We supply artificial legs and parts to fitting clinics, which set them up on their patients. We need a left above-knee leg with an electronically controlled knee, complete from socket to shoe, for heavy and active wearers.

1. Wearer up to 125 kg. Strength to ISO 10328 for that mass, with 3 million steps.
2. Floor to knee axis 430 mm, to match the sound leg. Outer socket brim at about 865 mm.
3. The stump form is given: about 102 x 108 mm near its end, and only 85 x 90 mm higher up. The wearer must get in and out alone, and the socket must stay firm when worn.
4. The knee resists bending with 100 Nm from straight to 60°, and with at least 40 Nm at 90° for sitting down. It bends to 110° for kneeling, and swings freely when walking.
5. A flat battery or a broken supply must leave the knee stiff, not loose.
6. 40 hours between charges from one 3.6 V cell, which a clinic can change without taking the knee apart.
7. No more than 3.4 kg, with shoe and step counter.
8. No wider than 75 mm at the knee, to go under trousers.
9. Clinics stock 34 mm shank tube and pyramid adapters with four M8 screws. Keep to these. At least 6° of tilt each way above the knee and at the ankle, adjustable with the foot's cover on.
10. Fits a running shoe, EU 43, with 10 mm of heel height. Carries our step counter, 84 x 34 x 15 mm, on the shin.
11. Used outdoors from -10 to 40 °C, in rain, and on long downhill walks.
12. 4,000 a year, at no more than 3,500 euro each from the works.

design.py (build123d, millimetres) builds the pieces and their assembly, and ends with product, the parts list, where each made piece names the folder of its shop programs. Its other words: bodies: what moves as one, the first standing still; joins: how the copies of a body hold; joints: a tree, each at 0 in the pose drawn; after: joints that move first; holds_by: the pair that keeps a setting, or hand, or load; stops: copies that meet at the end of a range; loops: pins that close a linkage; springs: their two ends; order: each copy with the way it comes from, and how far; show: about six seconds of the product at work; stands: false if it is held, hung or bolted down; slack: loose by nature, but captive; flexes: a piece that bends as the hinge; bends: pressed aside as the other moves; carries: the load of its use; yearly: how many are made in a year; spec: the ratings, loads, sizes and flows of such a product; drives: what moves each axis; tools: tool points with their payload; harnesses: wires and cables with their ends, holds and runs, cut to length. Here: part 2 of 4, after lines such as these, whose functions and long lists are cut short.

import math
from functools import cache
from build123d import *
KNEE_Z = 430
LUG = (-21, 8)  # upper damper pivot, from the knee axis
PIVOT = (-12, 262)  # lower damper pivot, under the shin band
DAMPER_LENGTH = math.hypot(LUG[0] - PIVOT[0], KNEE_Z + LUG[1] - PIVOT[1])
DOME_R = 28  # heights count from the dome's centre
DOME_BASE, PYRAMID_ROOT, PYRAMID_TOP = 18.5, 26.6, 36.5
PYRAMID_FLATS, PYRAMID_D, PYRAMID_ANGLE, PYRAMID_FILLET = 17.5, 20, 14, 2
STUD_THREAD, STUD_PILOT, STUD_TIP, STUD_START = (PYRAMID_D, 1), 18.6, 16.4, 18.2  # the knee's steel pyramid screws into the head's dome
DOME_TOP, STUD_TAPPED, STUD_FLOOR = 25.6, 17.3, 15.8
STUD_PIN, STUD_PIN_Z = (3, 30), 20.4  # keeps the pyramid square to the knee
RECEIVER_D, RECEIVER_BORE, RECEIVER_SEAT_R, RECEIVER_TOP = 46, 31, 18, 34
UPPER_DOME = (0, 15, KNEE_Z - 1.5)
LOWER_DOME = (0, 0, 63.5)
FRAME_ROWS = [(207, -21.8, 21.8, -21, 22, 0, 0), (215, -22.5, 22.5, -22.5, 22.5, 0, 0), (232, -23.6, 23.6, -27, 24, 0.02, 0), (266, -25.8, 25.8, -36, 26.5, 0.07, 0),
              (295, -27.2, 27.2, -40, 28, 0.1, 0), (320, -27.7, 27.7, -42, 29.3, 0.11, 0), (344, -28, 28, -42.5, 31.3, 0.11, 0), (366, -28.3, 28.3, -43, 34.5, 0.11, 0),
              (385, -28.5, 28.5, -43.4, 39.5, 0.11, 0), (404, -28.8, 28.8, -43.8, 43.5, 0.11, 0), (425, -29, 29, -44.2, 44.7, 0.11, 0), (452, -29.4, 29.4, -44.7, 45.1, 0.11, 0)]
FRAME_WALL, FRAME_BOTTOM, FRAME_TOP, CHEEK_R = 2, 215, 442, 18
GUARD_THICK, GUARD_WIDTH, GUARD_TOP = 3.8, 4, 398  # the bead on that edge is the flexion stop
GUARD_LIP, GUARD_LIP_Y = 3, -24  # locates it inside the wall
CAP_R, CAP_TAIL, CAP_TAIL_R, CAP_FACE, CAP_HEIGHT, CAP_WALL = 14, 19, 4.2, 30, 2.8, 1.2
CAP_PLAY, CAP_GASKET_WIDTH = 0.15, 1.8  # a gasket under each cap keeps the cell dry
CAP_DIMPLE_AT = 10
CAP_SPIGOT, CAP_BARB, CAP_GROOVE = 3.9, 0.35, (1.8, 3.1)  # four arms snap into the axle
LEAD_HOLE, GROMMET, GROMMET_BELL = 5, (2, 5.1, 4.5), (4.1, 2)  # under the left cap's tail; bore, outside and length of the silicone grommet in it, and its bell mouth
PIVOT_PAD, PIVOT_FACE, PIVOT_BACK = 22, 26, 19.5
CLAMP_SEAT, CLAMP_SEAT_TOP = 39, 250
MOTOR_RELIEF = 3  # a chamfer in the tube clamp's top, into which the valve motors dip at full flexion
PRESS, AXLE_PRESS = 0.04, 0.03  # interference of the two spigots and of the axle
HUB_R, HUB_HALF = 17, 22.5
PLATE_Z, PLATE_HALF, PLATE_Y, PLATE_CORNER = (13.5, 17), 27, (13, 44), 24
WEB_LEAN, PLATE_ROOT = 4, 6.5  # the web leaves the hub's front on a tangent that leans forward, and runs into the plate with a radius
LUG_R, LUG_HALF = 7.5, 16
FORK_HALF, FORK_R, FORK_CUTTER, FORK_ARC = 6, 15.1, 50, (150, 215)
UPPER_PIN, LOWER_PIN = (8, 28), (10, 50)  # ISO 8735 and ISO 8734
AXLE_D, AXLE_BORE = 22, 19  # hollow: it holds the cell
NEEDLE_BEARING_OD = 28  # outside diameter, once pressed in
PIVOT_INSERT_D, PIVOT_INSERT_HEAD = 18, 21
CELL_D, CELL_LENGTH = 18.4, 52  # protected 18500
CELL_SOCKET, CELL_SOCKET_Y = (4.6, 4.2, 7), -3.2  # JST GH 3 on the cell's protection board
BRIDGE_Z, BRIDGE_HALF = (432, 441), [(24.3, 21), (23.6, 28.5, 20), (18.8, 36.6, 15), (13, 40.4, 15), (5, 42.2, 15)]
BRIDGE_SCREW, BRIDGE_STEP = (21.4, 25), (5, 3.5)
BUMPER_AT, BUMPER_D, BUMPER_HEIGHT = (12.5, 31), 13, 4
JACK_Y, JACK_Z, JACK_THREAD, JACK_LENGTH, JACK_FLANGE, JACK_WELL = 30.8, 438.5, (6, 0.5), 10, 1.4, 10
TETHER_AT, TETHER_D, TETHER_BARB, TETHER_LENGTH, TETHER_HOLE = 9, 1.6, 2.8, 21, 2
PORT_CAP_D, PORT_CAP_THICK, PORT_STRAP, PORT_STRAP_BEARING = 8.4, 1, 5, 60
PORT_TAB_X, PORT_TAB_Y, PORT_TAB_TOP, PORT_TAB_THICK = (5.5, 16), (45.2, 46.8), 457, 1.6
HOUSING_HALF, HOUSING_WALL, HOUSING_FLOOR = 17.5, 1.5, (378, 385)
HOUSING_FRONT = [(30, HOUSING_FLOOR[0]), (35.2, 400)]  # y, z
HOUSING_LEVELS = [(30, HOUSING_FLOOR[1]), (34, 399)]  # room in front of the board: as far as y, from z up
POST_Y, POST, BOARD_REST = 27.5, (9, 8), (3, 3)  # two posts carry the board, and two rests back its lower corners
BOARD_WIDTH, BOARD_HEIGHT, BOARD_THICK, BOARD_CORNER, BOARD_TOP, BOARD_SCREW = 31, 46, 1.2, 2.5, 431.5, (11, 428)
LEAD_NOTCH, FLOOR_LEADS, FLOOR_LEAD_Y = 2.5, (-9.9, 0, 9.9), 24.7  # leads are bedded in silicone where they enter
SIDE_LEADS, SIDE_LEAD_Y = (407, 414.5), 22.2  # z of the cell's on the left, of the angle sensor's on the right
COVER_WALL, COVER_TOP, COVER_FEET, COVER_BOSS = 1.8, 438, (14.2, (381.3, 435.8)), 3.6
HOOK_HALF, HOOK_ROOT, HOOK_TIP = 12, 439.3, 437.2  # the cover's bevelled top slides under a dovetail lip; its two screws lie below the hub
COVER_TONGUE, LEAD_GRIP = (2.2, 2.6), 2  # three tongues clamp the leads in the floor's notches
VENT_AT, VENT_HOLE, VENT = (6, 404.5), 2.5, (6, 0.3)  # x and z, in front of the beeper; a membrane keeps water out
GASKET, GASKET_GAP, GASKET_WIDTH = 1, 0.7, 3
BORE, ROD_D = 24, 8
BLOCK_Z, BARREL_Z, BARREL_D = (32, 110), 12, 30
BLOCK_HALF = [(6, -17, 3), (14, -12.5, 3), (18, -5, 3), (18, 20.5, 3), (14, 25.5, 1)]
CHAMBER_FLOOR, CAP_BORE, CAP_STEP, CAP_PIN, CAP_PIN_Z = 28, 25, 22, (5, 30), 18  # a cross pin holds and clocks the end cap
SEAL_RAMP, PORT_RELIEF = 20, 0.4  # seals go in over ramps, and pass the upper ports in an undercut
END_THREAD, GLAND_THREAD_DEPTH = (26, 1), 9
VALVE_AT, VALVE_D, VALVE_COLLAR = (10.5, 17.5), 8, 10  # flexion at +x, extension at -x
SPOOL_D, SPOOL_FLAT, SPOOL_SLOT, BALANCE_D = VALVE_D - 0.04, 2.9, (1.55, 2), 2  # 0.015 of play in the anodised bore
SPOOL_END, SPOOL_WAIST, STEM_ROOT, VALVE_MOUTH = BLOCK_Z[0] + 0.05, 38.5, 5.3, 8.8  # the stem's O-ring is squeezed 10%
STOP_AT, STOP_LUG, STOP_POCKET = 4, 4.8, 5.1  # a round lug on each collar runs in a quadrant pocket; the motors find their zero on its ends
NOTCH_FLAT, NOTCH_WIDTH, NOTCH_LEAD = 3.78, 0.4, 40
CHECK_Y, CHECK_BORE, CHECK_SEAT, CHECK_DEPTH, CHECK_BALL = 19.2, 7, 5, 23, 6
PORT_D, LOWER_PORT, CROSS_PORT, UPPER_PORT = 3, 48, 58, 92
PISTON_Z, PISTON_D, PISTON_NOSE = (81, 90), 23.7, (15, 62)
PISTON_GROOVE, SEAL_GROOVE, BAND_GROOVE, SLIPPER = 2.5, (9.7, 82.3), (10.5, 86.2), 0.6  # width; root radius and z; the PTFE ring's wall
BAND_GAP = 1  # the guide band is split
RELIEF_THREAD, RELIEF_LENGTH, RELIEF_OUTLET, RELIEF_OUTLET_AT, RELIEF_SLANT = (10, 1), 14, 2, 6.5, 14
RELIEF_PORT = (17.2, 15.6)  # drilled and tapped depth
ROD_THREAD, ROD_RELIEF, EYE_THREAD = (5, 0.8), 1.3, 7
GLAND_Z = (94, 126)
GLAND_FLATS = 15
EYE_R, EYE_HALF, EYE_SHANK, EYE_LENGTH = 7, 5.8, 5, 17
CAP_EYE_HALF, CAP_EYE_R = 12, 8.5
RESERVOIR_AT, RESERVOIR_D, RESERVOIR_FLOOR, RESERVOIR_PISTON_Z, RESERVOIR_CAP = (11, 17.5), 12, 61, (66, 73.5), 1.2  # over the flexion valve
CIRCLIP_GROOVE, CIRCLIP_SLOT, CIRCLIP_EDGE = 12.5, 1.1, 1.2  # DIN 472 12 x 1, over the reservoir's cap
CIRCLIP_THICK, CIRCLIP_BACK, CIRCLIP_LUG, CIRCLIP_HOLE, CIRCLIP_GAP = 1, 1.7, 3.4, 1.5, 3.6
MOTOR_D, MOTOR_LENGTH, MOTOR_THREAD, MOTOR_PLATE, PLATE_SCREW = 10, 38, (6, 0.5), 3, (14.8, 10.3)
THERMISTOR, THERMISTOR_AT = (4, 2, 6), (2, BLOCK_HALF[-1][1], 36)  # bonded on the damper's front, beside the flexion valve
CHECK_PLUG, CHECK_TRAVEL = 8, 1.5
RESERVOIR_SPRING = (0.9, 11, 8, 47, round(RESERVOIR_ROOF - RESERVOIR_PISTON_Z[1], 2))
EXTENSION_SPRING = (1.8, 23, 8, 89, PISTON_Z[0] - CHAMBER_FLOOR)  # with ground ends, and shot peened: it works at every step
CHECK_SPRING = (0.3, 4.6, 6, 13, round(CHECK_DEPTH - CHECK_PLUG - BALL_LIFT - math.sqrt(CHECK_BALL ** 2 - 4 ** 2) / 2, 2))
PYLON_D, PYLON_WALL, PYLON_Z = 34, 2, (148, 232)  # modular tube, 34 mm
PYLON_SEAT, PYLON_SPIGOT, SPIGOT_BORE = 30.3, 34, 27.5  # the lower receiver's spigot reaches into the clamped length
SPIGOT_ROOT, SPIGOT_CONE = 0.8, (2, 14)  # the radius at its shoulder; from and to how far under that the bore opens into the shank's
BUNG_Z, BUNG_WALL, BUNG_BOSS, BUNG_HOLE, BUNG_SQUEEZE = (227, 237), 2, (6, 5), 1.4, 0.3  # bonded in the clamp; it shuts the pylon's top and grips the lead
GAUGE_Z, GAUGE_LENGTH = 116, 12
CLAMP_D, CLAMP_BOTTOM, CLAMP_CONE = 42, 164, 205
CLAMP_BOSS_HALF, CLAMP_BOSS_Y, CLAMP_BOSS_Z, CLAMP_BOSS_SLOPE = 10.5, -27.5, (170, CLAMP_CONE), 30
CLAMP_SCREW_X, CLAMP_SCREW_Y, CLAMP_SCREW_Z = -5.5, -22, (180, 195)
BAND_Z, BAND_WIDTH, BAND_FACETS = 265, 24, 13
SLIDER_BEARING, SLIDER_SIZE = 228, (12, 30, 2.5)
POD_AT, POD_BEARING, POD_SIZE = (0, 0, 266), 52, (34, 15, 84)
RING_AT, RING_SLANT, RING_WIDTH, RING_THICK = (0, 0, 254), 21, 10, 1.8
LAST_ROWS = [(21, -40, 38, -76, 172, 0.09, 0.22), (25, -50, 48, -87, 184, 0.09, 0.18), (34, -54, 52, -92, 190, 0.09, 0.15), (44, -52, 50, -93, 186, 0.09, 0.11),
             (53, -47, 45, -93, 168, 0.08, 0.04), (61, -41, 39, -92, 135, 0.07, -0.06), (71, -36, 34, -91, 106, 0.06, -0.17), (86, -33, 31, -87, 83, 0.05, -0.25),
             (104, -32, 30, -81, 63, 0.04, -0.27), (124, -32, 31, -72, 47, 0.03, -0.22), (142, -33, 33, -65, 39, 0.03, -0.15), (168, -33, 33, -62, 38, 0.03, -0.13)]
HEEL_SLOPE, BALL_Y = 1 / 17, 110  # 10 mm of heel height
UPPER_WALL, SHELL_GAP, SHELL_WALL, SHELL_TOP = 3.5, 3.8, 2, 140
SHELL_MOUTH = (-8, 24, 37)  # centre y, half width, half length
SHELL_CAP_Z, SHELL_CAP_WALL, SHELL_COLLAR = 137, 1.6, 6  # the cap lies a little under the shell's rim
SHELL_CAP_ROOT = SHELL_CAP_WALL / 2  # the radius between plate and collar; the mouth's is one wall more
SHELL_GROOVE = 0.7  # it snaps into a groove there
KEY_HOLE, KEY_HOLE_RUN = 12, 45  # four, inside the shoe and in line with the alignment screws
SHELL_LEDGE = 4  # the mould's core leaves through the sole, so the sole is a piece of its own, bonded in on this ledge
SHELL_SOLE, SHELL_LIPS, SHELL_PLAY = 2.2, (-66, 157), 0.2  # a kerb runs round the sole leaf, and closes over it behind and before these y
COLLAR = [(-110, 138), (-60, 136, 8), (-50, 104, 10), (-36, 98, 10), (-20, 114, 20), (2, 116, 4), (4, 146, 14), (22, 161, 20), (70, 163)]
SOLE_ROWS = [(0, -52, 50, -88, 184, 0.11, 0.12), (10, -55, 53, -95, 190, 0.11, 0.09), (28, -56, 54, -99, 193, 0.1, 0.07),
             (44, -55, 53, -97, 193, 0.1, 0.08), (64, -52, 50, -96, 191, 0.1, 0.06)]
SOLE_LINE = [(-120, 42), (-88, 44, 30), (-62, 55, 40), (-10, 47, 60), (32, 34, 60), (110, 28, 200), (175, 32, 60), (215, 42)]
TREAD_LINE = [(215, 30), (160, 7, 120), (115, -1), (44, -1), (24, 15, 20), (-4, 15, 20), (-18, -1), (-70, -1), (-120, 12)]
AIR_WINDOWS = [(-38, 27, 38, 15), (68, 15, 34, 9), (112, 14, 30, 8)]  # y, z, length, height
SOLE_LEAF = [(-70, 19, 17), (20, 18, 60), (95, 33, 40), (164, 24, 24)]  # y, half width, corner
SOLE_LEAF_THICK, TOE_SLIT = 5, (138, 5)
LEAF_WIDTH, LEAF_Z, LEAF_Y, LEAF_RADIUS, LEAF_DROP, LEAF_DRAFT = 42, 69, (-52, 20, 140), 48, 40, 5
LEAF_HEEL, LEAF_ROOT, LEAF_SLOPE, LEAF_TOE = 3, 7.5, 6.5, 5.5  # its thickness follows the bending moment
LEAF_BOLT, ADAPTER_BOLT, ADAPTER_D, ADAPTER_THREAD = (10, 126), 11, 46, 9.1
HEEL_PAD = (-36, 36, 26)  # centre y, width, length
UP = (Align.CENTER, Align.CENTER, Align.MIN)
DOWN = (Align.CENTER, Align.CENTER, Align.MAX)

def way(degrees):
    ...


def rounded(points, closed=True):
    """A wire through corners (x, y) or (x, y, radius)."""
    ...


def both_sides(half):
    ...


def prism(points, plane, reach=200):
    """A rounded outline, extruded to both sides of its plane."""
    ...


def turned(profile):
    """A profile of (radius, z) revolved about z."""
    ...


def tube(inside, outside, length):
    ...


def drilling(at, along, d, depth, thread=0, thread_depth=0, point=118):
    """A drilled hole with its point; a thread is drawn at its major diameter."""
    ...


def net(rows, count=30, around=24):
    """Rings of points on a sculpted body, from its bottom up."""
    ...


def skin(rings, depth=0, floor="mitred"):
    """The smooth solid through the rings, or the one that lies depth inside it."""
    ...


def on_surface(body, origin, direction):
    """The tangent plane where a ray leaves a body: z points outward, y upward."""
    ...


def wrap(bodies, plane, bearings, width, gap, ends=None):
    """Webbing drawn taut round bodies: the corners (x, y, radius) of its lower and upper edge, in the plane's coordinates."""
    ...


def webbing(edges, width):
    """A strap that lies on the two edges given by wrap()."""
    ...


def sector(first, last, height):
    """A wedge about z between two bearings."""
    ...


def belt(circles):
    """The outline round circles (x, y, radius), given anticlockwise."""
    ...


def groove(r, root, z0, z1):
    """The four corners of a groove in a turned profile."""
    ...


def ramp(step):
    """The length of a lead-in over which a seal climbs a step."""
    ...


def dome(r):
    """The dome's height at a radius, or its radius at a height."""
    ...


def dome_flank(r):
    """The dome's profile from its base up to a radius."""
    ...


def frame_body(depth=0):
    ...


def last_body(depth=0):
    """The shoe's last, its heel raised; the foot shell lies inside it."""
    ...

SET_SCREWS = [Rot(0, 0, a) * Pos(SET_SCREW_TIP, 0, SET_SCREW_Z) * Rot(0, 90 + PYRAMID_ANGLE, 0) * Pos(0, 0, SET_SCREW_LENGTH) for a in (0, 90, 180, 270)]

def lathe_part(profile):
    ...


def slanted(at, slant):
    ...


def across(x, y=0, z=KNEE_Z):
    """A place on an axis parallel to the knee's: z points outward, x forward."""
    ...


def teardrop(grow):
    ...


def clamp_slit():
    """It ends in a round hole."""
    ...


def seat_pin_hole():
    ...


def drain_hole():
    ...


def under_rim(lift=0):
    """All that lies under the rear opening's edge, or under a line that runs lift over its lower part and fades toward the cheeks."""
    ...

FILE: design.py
def make_rim_guard():
    """In kneeling the socket lands on it, 3 mm short of the damper."""
    with BuildPart() as lip:
        add(under_rim() - under_rim(-GUARD_LIP))
        split(bisect_by=rear_view(GUARD_LIP_Y))
        add(frame_body(FRAME_WALL + 0.15), mode=Mode.INTERSECT)
    with BuildPart() as part:
        add(under_rim(GUARD_THICK) - under_rim())
        split(bisect_by=Plane.XY.offset(GUARD_TOP), keep=Keep.BOTTOM)
        add(frame_body(), mode=Mode.INTERSECT)
        add(lip.part)
        add(frame_body(GUARD_WIDTH), mode=Mode.SUBTRACT)
    return part.part


def make_pivot_insert():
    bore, r, low = LOWER_PIN[0] / 2 - 0.01, PIVOT_INSERT_D / 2 - 0.05, CAP_EYE_HALF + 0.2 - PIVOT_FACE
    return lathe_part([(bore, low), (6.5, low), (7, low + 0.5), (7, PIVOT_BACK - PIVOT_FACE - 2.5), (r, PIVOT_BACK - PIVOT_FACE - 0.5), (r, 0), (PIVOT_INSERT_HEAD / 2, 0), (PIVOT_INSERT_HEAD / 2, 1), (bore, 1)])


def make_axle():
    r, bore, half = AXLE_D / 2, AXLE_BORE / 2, CAP_FACE
    end = [(r, half - 1), (r - 0.3, half), (bore + 0.3, half), (bore, half - 0.3), *groove(bore, bore + CAP_BARB + 0.05, half - CAP_GROOVE[0], half - CAP_GROOVE[1])]
    return lathe_part([*end, *((x, -z) for x, z in reversed(end))])


def cap_barb():
    """The outer face of a cap's arms, from the tip up. Their shoulders stand on the axle's end and set the gasket's squeeze."""
    r, barb, seat = AXLE_BORE / 2 - 0.05, AXLE_BORE / 2 + CAP_BARB, -GASKET_GAP
    catch = seat - CAP_GROOVE[0] - 0.05
    return [(r - 0.3, seat - CAP_SPIGOT), (barb, catch - 0.25), (barb, catch), (r, catch), (r, seat), (barb + 0.3, seat), (barb + 0.3, 0)]


def make_axle_cap():
    """It is prised off at its tail to change the cell."""
    inner, roof, (tip, *_, root) = AXLE_BORE / 2 - 0.85, CAP_HEIGHT - CAP_WALL, cap_barb()
    with BuildPart() as part:
        extrude(teardrop(0), CAP_HEIGHT)
        fillet(part.edges().group_by(Axis.Z)[-1], 1.4)
        extrude(teardrop(-CAP_WALL), roof, mode=Mode.SUBTRACT)
        with PolarLocations(0, 4, start_angle=45):
            add(turned([(inner, tip[1]), *cap_barb()[:-1], (root[0], roof), (inner - 0.06, roof)]) & sector(-20, 20, 20))
        with Locations((0, -CAP_DIMPLE_AT, CAP_HEIGHT), (0, CAP_DIMPLE_AT, CAP_HEIGHT)):
            Cylinder(0.8, 0.5, align=DOWN, mode=Mode.SUBTRACT)
    return part.part


def make_cap_gasket():
    with BuildPart() as part:
        extrude(teardrop(0), GASKET)
        extrude(teardrop(-CAP_GASKET_WIDTH), GASKET, mode=Mode.SUBTRACT)
    return part.part


def make_grommet():
    (bore, outside, length), (mouth, depth) = GROMMET, GROMMET_BELL
    return lathe_part([(bore / 2, 0), (outside / 2, 0), (outside / 2, length), (mouth / 2, length), (bore / 2, length - depth, 2)])


HOUSING_RIM = BRIDGE_HALF[0][1]
COVER_BOSSES = [(side * COVER_FEET[0], z) for z in COVER_FEET[1] for side in (-1, 1)]
COVER_HOLES, COVER_BACK = COVER_BOSSES[:2], GASKET_GAP + COVER_WALL
TETHER = Vector(0, JACK_Y) + way(PORT_STRAP_BEARING) * TETHER_AT
PORT_CAP_Z = JACK_Z + JACK_FLANGE
VENT_PLACE = Pos(VENT_AT[0], HOUSING_FRONT[1][0], VENT_AT[1]) * Rot(-90, 0, 0)
TONGUE_Y, TONGUE_Z = FLOOR_LEAD_Y + LEAD_NOTCH / 2 - LEAD_GRIP, (HOUSING_FLOOR[0] + COVER_FEET[1][0]) / 2


def rear_view(y):
    """Sketches on it are in x and z, and are extruded backward."""
    return Plane.XZ.offset(-y)


def housing_pockets():
    """Outline and floor of the board's pocket, and of the two levels in front of the board."""
    x, top, r = HOUSING_HALF - HOUSING_WALL, BRIDGE_Z[0], 2.6
    post = [(x, top - POST[1], r), (x - POST[0], top - POST[1]), (x - POST[0], top, r)]
    (shallow, floor), (deep, step) = HOUSING_LEVELS
    rest = [(x - BOARD_REST[0], floor, r), (x - BOARD_REST[0], floor + BOARD_REST[1]), (x, floor + BOARD_REST[1], r)]
    return [(Face(rounded(both_sides(half))), y) for half, y in (([(x, floor, r), (x, top, r)], POST_Y), (rest + post, shallow), ([(x, step, r), *post], deep))]


def lead_notches():
    """Where each lead passes the housing's wall, and its way in."""
    return [*(((x, FLOOR_LEAD_Y, sum(HOUSING_FLOOR) / 2), (0, 0, 1)) for x in FLOOR_LEADS),
            *(((side * (HOUSING_HALF - HOUSING_WALL / 2), SIDE_LEAD_Y, z), (-side, 0, 0)) for side, z in zip((-1, 1), SIDE_LEADS))]


def port_way(d, width, length):
    """From above: a round over the charging socket, and a strip from there to the front."""
    with BuildSketch() as sketch:
        with Locations((0, JACK_Y)):
            Circle(d / 2)
            Rectangle(length, width, PORT_STRAP_BEARING, align=(Align.MIN, Align.CENTER))
    return sketch.face()


def make_bridge():
    low, high = BRIDGE_Z
    with BuildPart() as part:
        extrude(Plane.XY.offset(low) * Face(rounded(both_sides(BRIDGE_HALF))), high - low, dir=(0, 0, 1))
        add(prism([(HOUSING_RIM, HOUSING_FLOOR[0]), *HOUSING_FRONT, (HOUSING_FRONT[1][0], low), (HOUSING_RIM, low)], Plane.YZ, HOUSING_HALF))
        add(prism([(HOUSING_RIM, HOOK_ROOT), (HOUSING_RIM, high), (HOUSING_RIM - COVER_BACK, high - COVER_BACK), (HOUSING_RIM - COVER_BACK, HOOK_TIP),
                   (HOUSING_RIM - HOOK_ROOT + HOOK_TIP, HOOK_TIP)], Plane.YZ, HOOK_HALF))  # the lip's top slopes to clear the head's web
        for pocket, y in housing_pockets():
            extrude(rear_view(y) * pocket, y - HOUSING_RIM, dir=(0, -1, 0), mode=Mode.SUBTRACT)
        for (x, y, z), inward in lead_notches():
            with BuildSketch(rear_view(y + LEAD_NOTCH / 2)):
                with Locations((x, z)):
                    Rectangle(LEAD_NOTCH, 10, 90 * inward[0])
            extrude(amount=6, mode=Mode.SUBTRACT)
        with Locations(VENT_PLACE):
            Hole(VENT_HOLE / 2, 3)
        for x, z in COVER_HOLES:
            add(drilling((x, HOUSING_RIM, z), (0, 1, 0), 1.6, 5.5, 2, 4.6), mode=Mode.SUBTRACT)
        for side in (-1, 1):
            add(drilling((side * BOARD_SCREW[0], POST_Y, BOARD_SCREW[1]), (0, 1, 0), 1.6, 5.5, 2, 4.6), mode=Mode.SUBTRACT)
            with Locations((side * BUMPER_AT[0], BUMPER_AT[1], KNEE_Z + PLATE_Z[0] - BUMPER_HEIGHT)):
                Cylinder(BUMPER_D / 2 + 0.1, BUMPER_HEIGHT, align=UP, mode=Mode.SUBTRACT)
            with BuildSketch(Plane((side * (BRIDGE_SCREW[0] + 4), BRIDGE_SCREW[1] - 2, high))):
                RectangleRounded(BRIDGE_STEP[0] + 8, BRIDGE_STEP[0] + 4, BRIDGE_STEP[0] / 2)
            extrude(amount=-BRIDGE_STEP[1], mode=Mode.SUBTRACT)
            with Locations((side * BRIDGE_SCREW[0], BRIDGE_SCREW[1], high)):
                Hole(1.2)
        extrude(Plane.XY.offset(JACK_Z) * port_way(JACK_WELL, PORT_STRAP + 1, 20), high - JACK_Z, mode=Mode.SUBTRACT)
        for at, d in ((Vector(0, JACK_Y), JACK_THREAD[0]), (TETHER, TETHER_HOLE)):
            with Locations(at + (0, 0, low)):
                Cylinder(d / 2, high - low, align=UP, mode=Mode.SUBTRACT)
    return part.part


def make_bumper():
    with BuildPart() as part:
        Cylinder(BUMPER_D / 2, BUMPER_HEIGHT, align=UP)
    return part.part


def make_vent():
    with BuildPart() as part:
        Cylinder(VENT[0] / 2, VENT[1], align=UP)
    return part.part


def make_cover():
    """Its four bosses stand on the housing's rim and set the gasket's squeeze."""
    with BuildPart() as part:
        with BuildSketch(Plane((0, (HOUSING_FLOOR[0] + COVER_TOP) / 2, GASKET_GAP))):
            RectangleRounded(2 * HOUSING_HALF, COVER_TOP - HOUSING_FLOOR[0], 1.5)
        extrude(amount=COVER_WALL, taper=2)
        split(bisect_by=Plane((0, HOOK_ROOT - 0.05, 0), z_dir=(0, 1, 1)), keep=Keep.BOTTOM)
        with Locations(*COVER_BOSSES):
            Cylinder(COVER_BOSS / 2, GASKET_GAP, align=UP)
        with BuildSketch(Plane.XY.offset(GASKET_GAP)):
            with Locations(*((x, TONGUE_Z) for x in FLOOR_LEADS)):
                RectangleRounded(*COVER_TONGUE, 0.5)
        extrude(amount=HOUSING_RIM - GASKET_GAP - TONGUE_Y, taper=2)
        with Locations(*((*at, COVER_BACK) for at in COVER_HOLES)):
            CounterSinkHole(1.1, 2.25, counter_sink_angle=90)
    return part.part


def gasket_edges():
    """The gasket's outline, which passes inside the cover's bosses, and its window."""
    (x, (low, high)), clear = COVER_FEET, COVER_BOSS / 2 + 0.1
    outer = [(x - clear, low), (x - clear, low + clear, 1.5), (HOUSING_HALF, low + clear), (HOUSING_HALF, high - clear), (x - clear, high - clear, 1.5), (x - clear, high + clear)]
    inner = [(HOUSING_HALF - GASKET_WIDTH, low + clear + GASKET_WIDTH, 2), (HOUSING_HALF - GASKET_WIDTH, high - clear - GASKET_WIDTH, 2)]
    return both_sides(outer), both_sides(inner)


def make_gasket():
    outer, window = gasket_edges()
    with BuildPart() as part:
        extrude(Face(rounded(outer), [rounded(window)]), GASKET, dir=(0, 0, 1))
    return part.part


def before_port_tab():
    """From the side: the underside of the port cap's strap and the front of its tab."""
    return [(PORT_TAB_Y[0] + PORT_TAB_THICK, PORT_CAP_Z), (PORT_TAB_Y[1] + PORT_TAB_THICK, PORT_TAB_TOP)]


def make_port_cap():
    """A hollow plug on a strap, with a tab to pull it by, and a barbed tether that slides in the bridge."""
    tether, barb = TETHER_D / 2, TETHER_BARB / 2
    with BuildPart() as part:
        extrude(Plane.XY.offset(PORT_CAP_Z) * port_way(PORT_CAP_D, PORT_STRAP, 22), PORT_CAP_THICK)
        split(bisect_by=rear_view(PORT_TAB_Y[0] + PORT_TAB_THICK / 2))
        add(prism([*before_port_tab(), (PORT_TAB_Y[1], PORT_TAB_TOP), (PORT_TAB_Y[0], PORT_CAP_Z)], Plane.YZ.offset(sum(PORT_TAB_X) / 2), (PORT_TAB_X[1] - PORT_TAB_X[0]) / 2))
        with Locations((0, JACK_Y, PORT_CAP_Z)):
            add(turned([(1.2, -3), (1.7, -3), (1.9, -2.4), (1.9, 0), (1.2, 0)]))
        with Locations(TETHER + (0, 0, PORT_CAP_Z - TETHER_LENGTH)):
            add(turned([(0, 0), (0.6, 0), (barb, 2.5), (barb, 3), (tether, 3), (tether, TETHER_LENGTH), (0, TETHER_LENGTH)]))
    return part.part


def boss_top(r):
    """The height of the screw boss's sloping top at a radius."""
    return CLAMP_CONE - (r - CLAMP_D / 2) * math.tan(math.radians(CLAMP_BOSS_SLOPE))


def make_tube_clamp():
    r, seat, bore, top = CLAMP_D / 2, (CLAMP_SEAT + PRESS) / 2, PYLON_D / 2 + 0.04, FRAME_ROWS[1][2] - 0.2
    with BuildPart() as part:
        extrude(Plane.XY.offset(CLAMP_BOSS_Z[0]) * clamp_outline(), CLAMP_BOSS_Z[1] - CLAMP_BOSS_Z[0], dir=(0, 0, 1))
        add(turned([(r, CLAMP_CONE), (2 * r, boss_top(2 * r)), (2 * r, CLAMP_CONE)]), mode=Mode.SUBTRACT)
        add(lathe_part([(0, CLAMP_BOTTOM), (r - 1, CLAMP_BOTTOM), (r, CLAMP_BOTTOM + 1), (r, CLAMP_CONE), (top, FRAME_BOTTOM), (seat, FRAME_BOTTOM),
                        (seat, CLAMP_SEAT_TOP - 0.5), (seat - 0.5, CLAMP_SEAT_TOP), (0, CLAMP_SEAT_TOP)]))
        add(turned([(0, CLAMP_BOTTOM), (bore + 0.7, CLAMP_BOTTOM), (bore, CLAMP_BOTTOM + 0.7), (bore, PYLON_Z[1]), (PYLON_D / 2 - PYLON_WALL, PYLON_Z[1]),
                    (PYLON_D / 2 - PYLON_WALL, CLAMP_SEAT_TOP - MOTOR_RELIEF), (PYLON_D / 2 - PYLON_WALL + MOTOR_RELIEF, CLAMP_SEAT_TOP), (0, CLAMP_SEAT_TOP)]), mode=Mode.SUBTRACT)
        add([clamp_slit(), seat_pin_hole(), drain_hole()], mode=Mode.SUBTRACT)
        with Locations(*(across(CLAMP_SCREW_X, CLAMP_SCREW_Y, z) for z in CLAMP_SCREW_Z)):
            Cylinder(4.5, 20, align=UP, mode=Mode.SUBTRACT)
            Cylinder(2.75, -CLAMP_SCREW_X, align=DOWN, mode=Mode.SUBTRACT)
            Cylinder(2.5, 30, align=DOWN, mode=Mode.SUBTRACT)
    return part.part


def clamp_outline():
    """The sleeve with its screw boss, seen along the pylon."""
    with BuildSketch() as sketch:
        Circle(CLAMP_D / 2)
        add(Face(rounded(both_sides([(CLAMP_BOSS_HALF, CLAMP_BOSS_Y, 2), (CLAMP_BOSS_HALF, 0)]))))
        fillet(sketch.vertices().filter_by_position(Axis.Y, -CLAMP_D / 2, -10), 8.5)
    return sketch.face()


def make_pylon():
    r, seat, (low, high) = PYLON_D / 2, PYLON_SEAT / 2, PYLON_Z
    return lathe_part([(seat + SPIGOT_ROOT, low), (r - 0.5, low), (r, low + 0.5), (r, high - 0.5), (r - 0.5, high), (r - PYLON_WALL + 0.4, high), (r - PYLON_WALL, high - 0.7),
                       (r - PYLON_WALL, low + PYLON_SPIGOT + 2), (seat, low + PYLON_SPIGOT + 1), (seat, low + SPIGOT_ROOT)])


def make_bung():
    """A cup, open downward: the pylon slides over its skirt."""
    r, (low, high), (boss, length) = (PYLON_D + BUNG_SQUEEZE) / 2 - PYLON_WALL, BUNG_Z, BUNG_BOSS
    return lathe_part([(r - BUNG_WALL, low), (r - 1, low), (r, low + 2), (r, high), (BUNG_HOLE / 2, high), (BUNG_HOLE / 2, high - length), (boss / 2 - 0.5, high - length),
                       (boss / 2, high - BUNG_WALL, 1), (r - BUNG_WALL - 0.2, high - BUNG_WALL, 1)])


# ================================================================ knee head, about the knee axis
def lug_outline():
    return Face(belt([(0, 0, HUB_R), (-10, HUB_R - 6, 6), (*LUG, LUG_R)]))


def hub_outline():
    """The hub, the top plate and the web between them, from the side."""
    foot, (low, high) = way(-WEB_LEAN) * HUB_R, PLATE_Z
    throat = foot.X + (low - foot.Y) * math.tan(math.radians(WEB_LEAN))
    with BuildSketch() as sketch:
        Circle(HUB_R)
        add(Face(rounded([(0, 0), (foot.X, foot.Y), (throat, low, PLATE_ROOT), (PLATE_Y[1], low), (PLATE_Y[1], high), (0, high)])))
    return sketch.face()


def plate_outline():
    return Face(rounded(both_sides([(PLATE_HALF, -40), (PLATE_HALF, PLATE_Y[1], PLATE_CORNER)])))


def make_head():
    with BuildPart() as part:
        extrude(Plane.YZ * hub_outline(), HUB_HALF, both=True)
        extrude(Plane.YZ * lug_outline(), LUG_HALF, both=True)
        with Locations((0, sum(PLATE_Y) / 2, sum(PLATE_Z) / 2)):
            Box(2 * PLATE_HALF, PLATE_Y[1] - PLATE_Y[0], PLATE_Z[1] - PLATE_Z[0])
        extrude(plate_outline(), 30, both=True, mode=Mode.INTERSECT)
        with Locations((0, UPPER_DOME[1], UPPER_DOME[2] - KNEE_Z)):
            add(turned([(0, DOME_BASE), *dome_flank(dome(DOME_TOP)), (0, DOME_TOP)]))
            add(drilling((0, 0, DOME_TOP), (0, 0, -1), PYRAMID_D - STUD_THREAD[1], DOME_TOP - STUD_FLOOR, PYRAMID_D, DOME_TOP - STUD_TAPPED, 180), mode=Mode.SUBTRACT)
            with Locations((0, 0, STUD_PIN_Z)):
                Cylinder(STUD_PIN[0] / 2 - 0.01, 2 * DOME_R, rotation=(0, 90, 0), mode=Mode.SUBTRACT)
        with BuildSketch(Plane.YZ):  # the fork for the rod eye
            SlotArc(Edge.make_circle(FORK_R + FORK_CUTTER / 2, start_angle=FORK_ARC[0], end_angle=FORK_ARC[1]), FORK_CUTTER)
        extrude(amount=FORK_HALF, both=True, mode=Mode.SUBTRACT)
        with BuildSketch(Plane.YZ):
            Circle(NEEDLE_BEARING_OD / 2 - 0.015)
            with Locations(LUG):
                Circle(UPPER_PIN[0] / 2 - 0.01)
        extrude(amount=PLATE_HALF, both=True, mode=Mode.SUBTRACT)
        for half, at, d in ((HUB_HALF, (0, 0), NEEDLE_BEARING_OD), (LUG_HALF, LUG, UPPER_PIN[0])):  # lead-ins
            with Locations(across(-half, *at), across(half, *at)):
                Cone(d / 2 - 0.5, d / 2 + 0.5, 1, align=DOWN, mode=Mode.SUBTRACT)
    return part.part


# ================================================================ damper, about its lower pivot
SPOOLS = {"Flexion": (VALVE_AT[0], LOWER_PORT), "Extension": (-VALVE_AT[0], UPPER_PORT)}
BLOCK_BACK, BLOCK_FRONT, BLOCK_SIDE = BLOCK_HALF[0][1], BLOCK_HALF[-1][1], BLOCK_HALF[2][0]

# Cross drillings, each plugged by a pressed ball: mouth, direction, depth.
GALLERIES = [*(((x, BLOCK_FRONT, port), (0, -1, 0), BLOCK_FRONT - 4.5) for x, port in SPOOLS.values()),
             ((0, BLOCK_FRONT, LOWER_PORT), (0, -1, 0), BLOCK_FRONT - BORE / 2 + 1),
             ((-BLOCK_SIDE, VALVE_AT[1], CROSS_PORT), (1, 0, 0), BLOCK_SIDE + VALVE_AT[0])]
ROD_TOP = round(DAMPER_LENGTH - EYE_LENGTH, 2)
RELIEF_OUTLETS = [Rot(0, 0, turn) * Pos(RELIEF_OUTLET_AT, 0, PISTON_Z[1]) * Rot(0, RELIEF_SLANT, 0) * Pos(0, 0, 0.5) for turn in (0, 180)]


def working_bore():
    """The honed bore from the end cap's seat up to the gland's thread, with its two ramps and the undercut at the upper ports."""
    r, core, wide = BORE / 2, (END_THREAD[0] - END_THREAD[1]) / 2, PORT_D / 2 + 0.2
    mouth = BLOCK_Z[1] - GLAND_THREAD_DEPTH - 1.6
    undercut = [(r, UPPER_PORT - wide - ramp(PORT_RELIEF)), (r + PORT_RELIEF, UPPER_PORT - wide), (r + PORT_RELIEF, UPPER_PORT + wide), (r, UPPER_PORT + wide + ramp(PORT_RELIEF))]
    return [(CAP_BORE / 2, BARREL_Z), (CAP_BORE / 2, CAP_STEP), (r, CAP_STEP + ramp(CAP_BORE / 2 - r)), *undercut, (r, mouth - ramp(core - r)), (core, mouth), (core, BLOCK_Z[1])]


def stop_pocket(side):
    """A collar's recess, and what its lug sweeps between outward and forward."""
    first, play = 45 - 45 * side, math.degrees((STOP_POCKET - STOP_LUG) / 2 / STOP_AT)
    with BuildSketch() as sketch:
        Circle(VALVE_COLLAR / 2)
        SlotArc(Edge.make_three_point_arc(*(way(first + turn) * STOP_AT for turn in (play, 45, 90 - play))), STOP_POCKET)
        fillet(sketch.vertices().filter_by(lambda v: abs(math.hypot(v.X, v.Y) - VALVE_COLLAR / 2) < 1e-3 and abs(v.Y) > 1), 1.5)
    return Pos(side * VALVE_AT[0], VALVE_AT[1], BLOCK_Z[0]) * sketch.face()


def valve_depth(port):
    """The flexion valve's bore runs on into the reservoir."""
    return max(port + 5, RESERVOIR_FLOOR + 1) - BLOCK_Z[0]


def make_cylinder():
    low, high = BLOCK_Z
    with BuildPart() as part:
        extrude(Plane.XY.offset(low) * Face(rounded(both_sides(BLOCK_HALF))), high - low, dir=(0, 0, 1))
        with Locations((0, 0, BARREL_Z)):
            Cylinder(BARREL_D / 2, low - BARREL_Z, align=UP)
        add(turned([(0, BARREL_Z), *working_bore(), (0, high)]), mode=Mode.SUBTRACT)
        with Locations((0, 0, high)):
            Cylinder(END_THREAD[0] / 2, GLAND_THREAD_DEPTH, align=DOWN, mode=Mode.SUBTRACT)
        with Locations((0, 0, CAP_PIN_Z)):
            Cylinder(CAP_PIN[0] / 2, 40, rotation=(0, 90, 0), mode=Mode.SUBTRACT)
        with Locations((*RESERVOIR_AT, RESERVOIR_FLOOR)):
            r, deep = RESERVOIR_D / 2, high - RESERVOIR_FLOOR
            slot = groove(r, CIRCLIP_GROOVE / 2, deep - CIRCLIP_EDGE - CIRCLIP_SLOT, deep - CIRCLIP_EDGE)
            add(turned([(0, 0), (r, 0), *slot, (r, deep - 0.4), (r + 0.25, deep), (0, deep)]), mode=Mode.SUBTRACT)
        for x, port in SPOOLS.values():
            add(drilling((x, VALVE_AT[1], low), (0, 0, 1), VALVE_D - 0.2, valve_depth(port) + 1, VALVE_D, valve_depth(port), 140), mode=Mode.SUBTRACT)
            with Locations((x, VALVE_AT[1], low)):
                add(turned([(0, 2), (VALVE_MOUTH / 2, 2), (VALVE_D / 2, 2.7), (0, 2.7)]), mode=Mode.SUBTRACT)
            extrude(stop_pocket(math.copysign(1, x)), 2, dir=(0, 0, 1), mode=Mode.SUBTRACT)
            add(drilling((math.copysign(PLATE_SCREW[0], x), PLATE_SCREW[1], low), (0, 0, 1), 2.5, 7, 3, 6), mode=Mode.SUBTRACT)
        with Locations((0, CHECK_Y, low)):
            Cylinder(CHECK_SEAT / 2, high - low, align=UP, mode=Mode.SUBTRACT)
        for mouth, along in ((high, -1), (low, 1)):
            add(drilling((0, CHECK_Y, mouth), (0, 0, along), CHECK_BORE, CHECK_DEPTH, 8, CHECK_PLUG + 2, 180), mode=Mode.SUBTRACT)
        for at, along, depth in GALLERIES:
            add(drilling(at, along, PORT_D, depth), mode=Mode.SUBTRACT)
        add(drilling((0, BLOCK_BACK, UPPER_PORT), (0, 1, 0), 3.3, CHECK_Y - 2 - BLOCK_BACK, 4, 8), mode=Mode.SUBTRACT)  # filling port, drilled on to the upper check
    return part.part


def make_gland():
    (low, high), seat, r, thread = GLAND_Z, BLOCK_Z[1], BORE / 2 - 0.04, END_THREAD[0] / 2
    with BuildPart() as part:
        add(lathe_part([(8, low), (r - 0.4, low), (r, low + 0.4), *groove(r, 10.8, low + 1.5, low + 3.5), (r, seat - 8.2), (thread, seat - 7.2),
                        *groove(thread, thread - 0.8, seat - 1.6, seat)[:3], (14, seat), (14, seat + 2), (11, high - 5), (8.5, high - 4), (8.5, high - 0.5), (8, high),
                        (6, high), (6, high - 3), (5, high - 3), (5, high - 13), (4.1, high - 13), (4.1, low + 6), (7, low + 6), (7, low + 1.5), (8, low + 1.5)]))
        with Locations(*((side * (GLAND_FLATS / 2 + 5), 0, high - 3.8) for side in (-1, 1))):
            Box(10, 20, 5, align=UP, mode=Mode.SUBTRACT)
    return part.part


def make_seal_retainer():
    return lathe_part([(4.75, 0), (8.03, 0), (8.03, 1.2), (7.73, 1.5), (4.75, 1.5)])


def make_rod():
    r, crest, root = ROD_D / 2 - 0.01, ROD_THREAD[0] / 2, ROD_THREAD[0] / 2 - 0.6
    low, high, tip = PISTON_Z[1], ROD_TOP, ROD_TOP + EYE_THREAD
    return lathe_part([(0, low - 8.5), (root, low - 8.5), (crest, low - 7.9), *groove(crest, root, low - ROD_RELIEF, low)[:3], (r, low), (r, high - 1), (r - 0.3, high),
                       *groove(crest, root, high, high + ROD_RELIEF)[1:], (crest, tip - 0.6), (root, tip), (0, tip)])


def make_piston():
    """Its nose holds the relief valve, which spills to the rod's side."""
    r, (low, high), rod, (nose, tip), (valve, pitch) = PISTON_D / 2, PISTON_Z, ROD_THREAD[0] / 2, PISTON_NOSE, RELIEF_THREAD
    grooves = [corner for root, z in (SEAL_GROOVE, BAND_GROOVE) for corner in groove(r, root, z, z + PISTON_GROOVE)]
    with BuildPart() as part:
        add(lathe_part([(rod, tip), (nose / 2 - 1, tip), (nose / 2, tip + 1), (nose / 2, low), (r, low), *grooves, (r, high - 0.4), (r - 0.4, high), (rod, high)]))
        add(drilling((0, 0, tip), (0, 0, 1), valve - pitch, RELIEF_PORT[0], valve, RELIEF_PORT[1], 180), mode=Mode.SUBTRACT)
        with Locations(*RELIEF_OUTLETS):
            add(drilling((0, 0, 0), (0, 0, -1), RELIEF_OUTLET, RELIEF_LENGTH - 0.5), mode=Mode.SUBTRACT)
    return part.part


def make_guide_band():
    with BuildPart() as part:
        add(tube(2 * BAND_GROOVE[0], BORE - 0.06, PISTON_GROOVE - 0.1))
        Box(BORE, BAND_GAP, 10, align=(Align.MIN, Align.CENTER, Align.CENTER), mode=Mode.SUBTRACT)
    return part.part


def make_relief_valve():
    return keyed([(0, -9), (2.5, -9), (2.5, -RELIEF_LENGTH), *shank(RELIEF_THREAD[0], RELIEF_LENGTH)[1:], (RELIEF_THREAD[0] / 2, 0), (0, 0)], 5, 0, 3)


def make_reservoir_piston():
    """While the damper is filled, an M3 screw through the cap holds it 5 mm off its stop; taking that out gives the pre-charge."""
    r, (low, high) = RESERVOIR_D / 2 - 0.06, RESERVOIR_PISTON_Z
    with BuildPart() as part:
        add(lathe_part([(0, low), (r, low), *groove(r, RESERVOIR_D / 2 - 1.25, low + 2, low + 4), (r, high - 0.4), (r - 0.4, high), (0, high)]))
        add(drilling((0, 0, high), (0, 0, -1), 2.5, 5.5, 3, 4.5, 140), mode=Mode.SUBTRACT)
    return part.part


def make_reservoir_cap():
    """Its hole vents the spring's room."""
    r = RESERVOIR_D / 2 - 0.05
    return lathe_part([(1.6, 0), (r, 0), (r, RESERVOIR_CAP - 0.3), (r - 0.3, RESERVOIR_CAP), (1.6, RESERVOIR_CAP)])


def make_circlip():
    outer = CIRCLIP_GROOVE / 2
    reach, apart = outer - CIRCLIP_LUG + CIRCLIP_HOLE, CIRCLIP_GAP / 2 + CIRCLIP_HOLE
    turn = math.asin(apart / reach)
    with BuildPart() as part:
        with BuildSketch():
            Circle(outer + CIRCLIP_BACK)
            with Locations((0, -0.2 * CIRCLIP_BACK)):
                Circle(outer - 0.8 * CIRCLIP_BACK, mode=Mode.SUBTRACT)
            with Locations(Rot(0, 0, math.degrees(turn)) * Pos(-CIRCLIP_GAP / 4, -outer)):
                Rectangle(2 * CIRCLIP_HOLE + CIRCLIP_GAP / 2, 2 * CIRCLIP_LUG)
            mirror(about=Plane.YZ)
            Circle(outer, mode=Mode.INTERSECT)
            Rectangle(CIRCLIP_GAP, 2 * outer, align=(Align.CENTER, Align.MAX), mode=Mode.SUBTRACT)
            with Locations(*((side * apart, -reach * math.cos(turn)) for side in (-1, 1))):
                Circle(CIRCLIP_HOLE / 2, mode=Mode.SUBTRACT)
        extrude(amount=CIRCLIP_THICK)
    return part.part


def eye_outline():
    with BuildSketch() as sketch:
        Circle(EYE_R)
        Rectangle(2 * EYE_SHANK, EYE_LENGTH, align=(Align.CENTER, Align.MAX))
        fillet(sketch.vertices().filter_by_position(Axis.Y, -EYE_R, -1), 5)
    return sketch.face()


def make_rod_eye():
    with BuildPart() as part:
        extrude(Plane.YZ * eye_outline(), EYE_HALF, both=True)
        Cylinder(5, 20, rotation=(0, 90, 0), mode=Mode.SUBTRACT)
        add(drilling((0, 0, -EYE_LENGTH), (0, 0, 1), ROD_THREAD[0] - ROD_THREAD[1], EYE_THREAD + 3, ROD_THREAD[0], EYE_THREAD + 1.3, 140), mode=Mode.SUBTRACT)
    return part.part


def make_end_cap():
    r, pilot, plug, seat, top = BARREL_D / 2, CAP_BORE / 2 - 0.04, BORE / 2 - 0.04, BARREL_Z, CHAMBER_FLOOR
    with BuildPart() as part:
        add(lathe_part([(0, seat - 3), (r, seat - 3), (r, seat), (pilot, seat), (pilot, CAP_STEP - 0.5), (plug, CAP_STEP), *groove(plug, 10.8, top - 3.5, top - 1.5),
                        (plug, top - 0.4), (plug - 0.4, top), (0, top)]))
        with BuildSketch(Plane.XY.offset(-CAP_EYE_R)):
            RectangleRounded(2 * CAP_EYE_HALF, 2 * CAP_EYE_R, 1)
        extrude(amount=CAP_EYE_R + seat - 3)
        for z, d in ((0, 12), (CAP_PIN_Z, CAP_PIN[0] - 0.02)):
            with Locations((0, 0, z)):
                Cylinder(d / 2, 40, rotation=(0, 90, 0), mode=Mode.SUBTRACT)
    return part.part


def collar_outline():
    with BuildSketch() as sketch:
        Circle(VALVE_COLLAR / 2 - 0.2)
        with Locations((0, STOP_AT)):
            Circle(STOP_LUG / 2)
        for amount in (1.6, -1.6):  # rounds the lug's roots
            offset(amount=amount)
    return sketch.face()


def spool_blank(port):
    r, low = SPOOL_D / 2, SPOOL_END
    with BuildPart() as part:
        add(lathe_part([(0, low), (r, low), *groove(r, STEM_ROOT / 2, low + 3, low + 5), *groove(r, 2.8, SPOOL_WAIST, port - 4), (r, port + 3.6), (r - 0.4, port + 4), (0, port + 4)]))
        extrude(Plane.XY.offset(low) * collar_outline(), 1.9)
    return part.part


def spool(port, hand):
    """From shut: the notches meter up to 0.16 mm2 between 10 and 25 degrees, for stance; the flats then open the port by 69 degrees, for swing.
    Flats, notches and ports lie in opposite pairs, so the oil puts no side load on the spool."""
    with BuildPart() as part:
        add(spool_blank(port))
        with Locations((0, 0, port)):
            with PolarLocations(SPOOL_FLAT + 3, 2, 90):  # the metering flats
                Box(6, 10, 10, mode=Mode.SUBTRACT)
            with PolarLocations(NOTCH_FLAT + 3, 2, 90 + hand * NOTCH_LEAD):
                Box(6, 10, NOTCH_WIDTH, mode=Mode.SUBTRACT)
        with Locations((0, 0, port)):  # feeds the blind port on the far side
            Cylinder(BALANCE_D / 2, 10, rotation=(0, 90, 0), mode=Mode.SUBTRACT)
        with Locations((0, 0, SPOOL_END)):  # takes the motor's blade
            Box(12, SPOOL_SLOT[0], 2 * SPOOL_SLOT[1], mode=Mode.SUBTRACT)
    return part.part


def make_flexion_spool():
    return spool(LOWER_PORT, 1)


def make_extension_spool():
    return spool(UPPER_PORT, -1)


def motor_plate_outline():
    with BuildSketch() as sketch:
        add(Face(rounded(both_sides([(BLOCK_SIDE + 0.5, 6.5, 1), (BLOCK_SIDE + 0.5, 20, 3), (14, BLOCK_FRONT - 0.5, 3)]))))
        Circle(BARREL_D / 2 + 0.2, mode=Mode.SUBTRACT)
    return sketch.face()


def make_motor_plate():
    with BuildPart() as part:
        extrude(motor_plate_outline(), MOTOR_PLATE, dir=(0, 0, 1))
        for (x, y), d in ((VALVE_AT, MOTOR_THREAD[0]), (PLATE_SCREW, 3.2)):
            with Locations((-x, y), (x, y)):
                Cylinder(d / 2, 10, mode=Mode.SUBTRACT)
    return part.part


def make_gearmotor():
    r, nose = MOTOR_D / 2, MOTOR_THREAD[0] / 2
    return lathe_part([(0, -MOTOR_LENGTH), (r, -MOTOR_LENGTH), *groove(r, r - 0.3, 6 - MOTOR_LENGTH, 6.5 - MOTOR_LENGTH), *groove(r, r - 0.3, -16, -15.5), (r, 0),
                       (nose, 0), (nose, 2.8), (1.55, 2.8), (1.55, -3), (0, -3)])


def make_motor_shaft():
    with BuildPart() as part:
        Cylinder(1.5, 5.9)
        Box(2.6, 1.5, MOTOR_PLATE + 1.9, align=UP)
    return part.part


def coil(spring):
    wire, outside, _, _, fitted = spring
    return lathe_part([(outside / 2 - wire, 0), (outside / 2, 0), (outside / 2, fitted), (outside / 2 - wire, fitted)])


def make_reservoir_spring():
    return coil(RESERVOIR_SPRING)


def make_extension_spring():
    return coil(EXTENSION_SPRING)


def make_check_spring():
    return coil(CHECK_SPRING)


# ================================================================ electrics
BOARD_PLACE = Plane((0, POST_Y, BOARD_TOP - BOARD_HEIGHT / 2), x_dir=(1, 0, 0), z_dir=(0, -1, 0)).location
BOARD_HOLES = [(side * BOARD_SCREW[0], BOARD_SCREW[1] - BOARD_TOP + BOARD_HEIGHT / 2) for side in (-1, 1)]


def make_board():
    with BuildPart() as part:
        with BuildSketch():
            RectangleRounded(BOARD_WIDTH, BOARD_HEIGHT, BOARD_CORNER)
            with Locations(*BOARD_HOLES):
                Circle(1.1, mode=Mode.SUBTRACT)
        extrude(amount=BOARD_THICK)
    return part.part


def make_jack():
    r = JACK_THREAD[0] / 2
    return lathe_part([(0, -JACK_LENGTH), (r - 0.6, -JACK_LENGTH), (r - 0.6, -7), (r, -7), (r, 0), (3.5, 0), (3.5, JACK_FLANGE), (1.85, JACK_FLANGE), (1.85, -7), (0.65, -7), (0.65, -2), (0, -2)])


def make_cell():
    with BuildPart() as part:
        add(Rot(0, 90, 0) * pin(CELL_D, CELL_LENGTH))
        with Locations((-CELL_LENGTH / 2, CELL_SOCKET_Y, 0)):
            Box(*CELL_SOCKET, align=(Align.MAX, Align.MAX, Align.CENTER))
    return part.part


def make_angle_sensor():
    with BuildPart() as part:
        Box(6, 2.5, 5, align=(Align.CENTER, Align.MAX, Align.MIN))
    return part.part


def make_thermistor():
    with BuildPart() as part:
        Box(*THERMISTOR, align=(Align.CENTER, Align.MIN, Align.MIN))
    return part.part


def make_gauge():
    with BuildPart() as part:
        add(tube(RECEIVER_BORE - 3, RECEIVER_BORE - 0.06, GAUGE_LENGTH))
        add(sector(75, 105, 30), mode=Mode.INTERSECT)
    return part.part


# ================================================================ step counter on the shin
@cache
def pod_plane():
    return on_surface(frame_body(), POD_AT, way(POD_BEARING)).offset(0.1)


@cache
def make_pod():
    width, thick, height = POD_SIZE
    with BuildPart() as part:
        with BuildSketch():
            RectangleRounded(width, height, width / 2 - 3)
        extrude(amount=thick)
        fillet(part.edges().group_by(Axis.Z)[-1], thick - 4)
        fillet(part.edges().group_by(Axis.Z)[0], 2)
    return part.part


def under_band():
    pads = Pos(0, PIVOT[0] - 2, PIVOT[1] - 20) * Solid.extrude(Face(rounded(both_sides([(PIVOT_FACE + 1.1, -12.5, 6), (PIVOT_FACE + 1.1, 16, 6)]))), (0, 0, 40))
    return [frame_body(), pod_plane() * make_pod(), pads]


@cache
def band_edges():
    first = math.degrees(math.atan2(pod_plane().z_dir.Y, pod_plane().z_dir.X))
    middle = pod_plane().origin.dot(way(first + 90))
    return wrap(under_band(), Plane.XY.offset(BAND_Z), [first + 360 * k / (BAND_FACETS - 1) for k in range(BAND_FACETS)], BAND_WIDTH, 0.02, (-middle - 0.3, middle - 0.3))


@cache
def make_shin_band():
    with BuildPart() as part:
        add(webbing(band_edges(), BAND_WIDTH))
    return part.part


@cache
def slider_plane():
    return on_surface(Pos(0, 0, BAND_Z) * make_shin_band(), (0, 0, BAND_Z), way(SLIDER_BEARING))


def make_band_slider():
    width, height, thick = SLIDER_SIZE
    with BuildPart() as part:
        with BuildSketch():
            RectangleRounded(width, height, 3)
            with GridLocations(width / 2 - 1, 0, 2, 1):
                SlotOverall(BAND_WIDTH + 1, 2.5, rotation=90, mode=Mode.SUBTRACT)
        extrude(amount=thick)
        fillet(part.faces().sort_by(Axis.Z)[-1].outer_wire().edges(), 1)
    return part.part


def make_rubber_ring():
    """As stretched over the band and the step counter."""
    held = [*under_band(), Pos(0, 0, BAND_Z) * make_shin_band()]
    edges = wrap(held, slanted(RING_AT, (RING_SLANT, 0)), range(0, 360, 30), RING_WIDTH, 0.05)
    inner = [Pos(0, 0, z) * rounded(e) for e, z in zip(edges, (-RING_WIDTH / 2, RING_WIDTH / 2))]
    with BuildPart() as part:
        add(Solid.make_loft([w.offset_2d(RING_THICK) for w in inner], ruled=True))
        add(Solid.make_loft(inner, ruled=True), mode=Mode.SUBTRACT)
    return part.part


# ================================================================ foot and shoe
HEEL_ANGLE = math.degrees(math.atan(HEEL_SLOPE))
SOLE_PLACE = Pos(0, BALL_Y, LAST_ROWS[0][0] + SHELL_GAP + SHELL_WALL + SHELL_SOLE) * Rot(-HEEL_ANGLE, 0, 0) * Pos(0, -BALL_Y, 0)


def on_sole(y, z=SOLE_LEAF_THICK):
    """A point over the sole leaf, from the side."""
    return tuple((SOLE_PLACE * Pos(0, y, z)).position)[1:]


def over_sole(y):
    """The height of the sole leaf's upper face."""
    return on_sole(0)[1] - (y - on_sole(0)[0]) * HEEL_SLOPE


def leaf_line(share):
    """The forefoot leaf from the side: its underside at 0, its upper face at 1."""
    root, slope, tip = LEAF_Z + share * LEAF_ROOT, way(-LEAF_DROP), Vector(on_sole(LEAF_Y[2], SOLE_LEAF_THICK + share * LEAF_TOE))
    on_slope = Vector(LEAF_Y[1] + LEAF_RADIUS * math.tan(math.radians(LEAF_DROP / 2)), LEAF_Z) + way(90 - LEAF_DROP) * (share * LEAF_SLOPE)
    crest, normal = on_slope + slope * ((root - on_slope.Y) / slope.Y), way(90 - HEEL_ANGLE)
    hollow = crest + slope * ((tip - crest).dot(normal) / slope.dot(normal))
    return [(LEAF_Y[0], LEAF_Z + share * LEAF_HEEL), (-ADAPTER_D / 2, root), (crest.X, crest.Y, LEAF_RADIUS), (hollow.X, hollow.Y, LEAF_RADIUS), (tip.X, tip.Y)]


def leaf_flanks():
    """The leaf's outline from above, with the forging's draft."""
    with BuildPart() as part:
        with BuildSketch(Plane((0, LEAF_Y[0], LEAF_Z + LEAF_ROOT))):
            RectangleRounded(LEAF_WIDTH, LEAF_Y[2] - LEAF_Y[0], 8, align=(Align.CENTER, Align.MIN))
        extrude(amount=-50, taper=LEAF_DRAFT)
    return part.part


def make_forefoot_leaf():
    with BuildPart() as part:
        add(prism(leaf_line(0) + leaf_line(1)[::-1], Plane.YZ))
        add(leaf_flanks(), mode=Mode.INTERSECT)
        with Locations((0, -ADAPTER_BOLT, LEAF_Z), (0, ADAPTER_BOLT, LEAF_Z)):
            Cylinder(3.3, 20, mode=Mode.SUBTRACT)
        with Locations(*(SOLE_PLACE * Pos(side * LEAF_BOLT[0], LEAF_BOLT[1]) for side in (-1, 1))):
            Cylinder(2.75, 30, mode=Mode.SUBTRACT)
    return part.part


def sole_plan():
    return rounded(both_sides([(x, y, r) for y, x, r in SOLE_LEAF]))


def sole_leaf_outline():
    with BuildSketch() as sketch:
        add(Face(sole_plan()))
        with Locations((0, TOE_SLIT[0] + 30)):
            SlotCenterToCenter(60, TOE_SLIT[1], rotation=90, mode=Mode.SUBTRACT)
    return sketch.face()


def make_sole_leaf():
    with BuildPart() as part:
        extrude(sole_leaf_outline(), SOLE_LEAF_THICK, dir=(0, 0, 1))
        with Locations(*(Plane((side * LEAF_BOLT[0], LEAF_BOLT[1], 0), z_dir=(0, 0, -1)) for side in (-1, 1))):
            CounterSinkHole(2.75, 5.6, counter_sink_angle=90)
    return part.part


def make_heel_pad():
    y, width, length = HEEL_PAD
    with BuildPart() as part:
        with BuildSketch(Plane.YZ):
            Polygon((y - length / 2, over_sole(y - length / 2)), (y + length / 2, over_sole(y + length / 2)), (y + length / 2, LEAF_Z), (y - length / 2, LEAF_Z), align=None)
        extrude(amount=width / 2, both=True)
    return part.part


@cache
def shell_outside():
    return last_body(SHELL_GAP).split(Plane.XY.offset(SHELL_TOP), Keep.BOTTOM)


def make_shell_sole():
    """Closes the foot shell. The sole leaf's toe slides into its pocket, and the heel snaps under its lip."""
    bed, roof = sole_plan().offset_2d(SHELL_PLAY), SOLE_LEAF_THICK + SHELL_PLAY
    with BuildPart() as part:
        extrude(Plane.XY.offset(-SHELL_SOLE) * Face(bed.offset_2d(SHELL_SOLE)), roof + 2 * SHELL_SOLE, dir=(0, 0, 1))
        extrude(Plane.XY.offset(-SHELL_SOLE) * Face(sole_plan().offset_2d(-SHELL_LEDGE - SHELL_PLAY)), SHELL_WALL, dir=(0, 0, -1))
        extrude(Face(bed), roof, dir=(0, 0, 1), mode=Mode.SUBTRACT)
        with Locations((0, sum(SHELL_LIPS) / 2, SOLE_LEAF_THICK - 1)):
            Box(100, SHELL_LIPS[1] - SHELL_LIPS[0], 10, align=UP, mode=Mode.SUBTRACT)
    return part.part


@cache
def shell_cap_outline(play=0):
    level = last_body(SHELL_GAP + SHELL_WALL - SHELL_GROOVE + play).split(Plane.XY.offset(SHELL_CAP_Z + SHELL_CAP_WALL / 2), Keep.BOTTOM)
    return Pos(0, 0, -SHELL_CAP_WALL / 2) * level.faces().sort_by(Axis.Z)[-1]


@cache
def shell_room(wall=SHELL_WALL):
    with BuildPart() as part:
        add(last_body(SHELL_GAP + wall))
        split(bisect_by=Plane.XY.offset(SHELL_TOP + 1), keep=Keep.BOTTOM)
        extrude(shell_cap_outline(), SHELL_CAP_WALL + 0.1, dir=(0, 0, 1))
        add(SOLE_PLACE * Pos(0, 0, 1) * Solid.extrude(Face(sole_plan().offset_2d(-SHELL_LEDGE)), (0, 0, -40)))
    return part.part


def key_holes():
    """Where the axis of each alignment screw leaves the shell: z points inward."""
    screws = [Plane(Pos(LOWER_DOME) * place) for place in SET_SCREWS]
    return [Plane(on_surface(shell_outside(), screw.origin, screw.z_dir).origin, z_dir=-screw.z_dir) for screw in screws]


def make_foot_shell():
    """Without its cap the whole top is open, and the foot goes in toes first."""
    with BuildPart() as part:
        add(shell_outside())
        add(shell_room(), mode=Mode.SUBTRACT)
        with Locations(*key_holes()):
            Cylinder(KEY_HOLE / 2, 2 * KEY_HOLE_RUN, mode=Mode.SUBTRACT)
    return part.part


def make_shell_cap():
    y, half_width, half_length = SHELL_MOUTH
    top = Plane((0, y, SHELL_CAP_Z + SHELL_CAP_WALL))
    with BuildPart() as part:
        extrude(shell_cap_outline(0.1), SHELL_CAP_WALL, dir=(0, 0, 1))
        for root, lip, mode in ((SHELL_CAP_WALL, SHELL_CAP_WALL - 0.2, Mode.ADD), (0, 0.2, Mode.SUBTRACT)):  # the collar has draft on both sides
            for plane, grow in ((top, root), (top.offset(-SHELL_COLLAR), lip)):
                with BuildSketch(plane):
                    Ellipse(half_width + grow, half_length + grow)
            loft(mode=mode)
        for z, radius in ((SHELL_CAP_Z, SHELL_CAP_ROOT), (top.origin.Z, SHELL_CAP_ROOT + SHELL_CAP_WALL)):
            fillet(part.edges().filter_by_position(Axis.Z, z - 0.1, z + 0.1).sort_by(SortBy.LENGTH)[0], radius)
    return part.part


def above_collar():
    return prism([*COLLAR, (COLLAR[-1][0], 200), (COLLAR[0][0], 200)], Plane.YZ)


def make_shoe_upper():
    with BuildPart() as part:
        add(last_body())
        add(last_body(UPPER_WALL), mode=Mode.SUBTRACT)
        add(above_collar(), mode=Mode.SUBTRACT)
    return part.part


def make_shoe_sole():
    outside = skin(net(SOLE_ROWS, 6, 24))
    windows = [(on_surface(outside, (0, y, z), (side, 0, 0)), length, height) for y, z, length, height in AIR_WINDOWS for side in (-1, 1)]
    with BuildPart() as part:
        add(outside)
        add(prism([*SOLE_LINE, *TREAD_LINE], Plane.YZ), mode=Mode.INTERSECT)
        add(last_body(-0.04), mode=Mode.SUBTRACT)
        for plane, length, height in windows:
            with BuildSketch(plane):
                SlotOverall(length, height)
            extrude(amount=2.5, both=True, mode=Mode.SUBTRACT)
        with BuildSketch(on_surface(outside, (0, 0, 20), (0, -1, 0))):
            SlotOverall(46, 14)
        extrude(amount=7, both=True, mode=Mode.SUBTRACT)
    return part.part
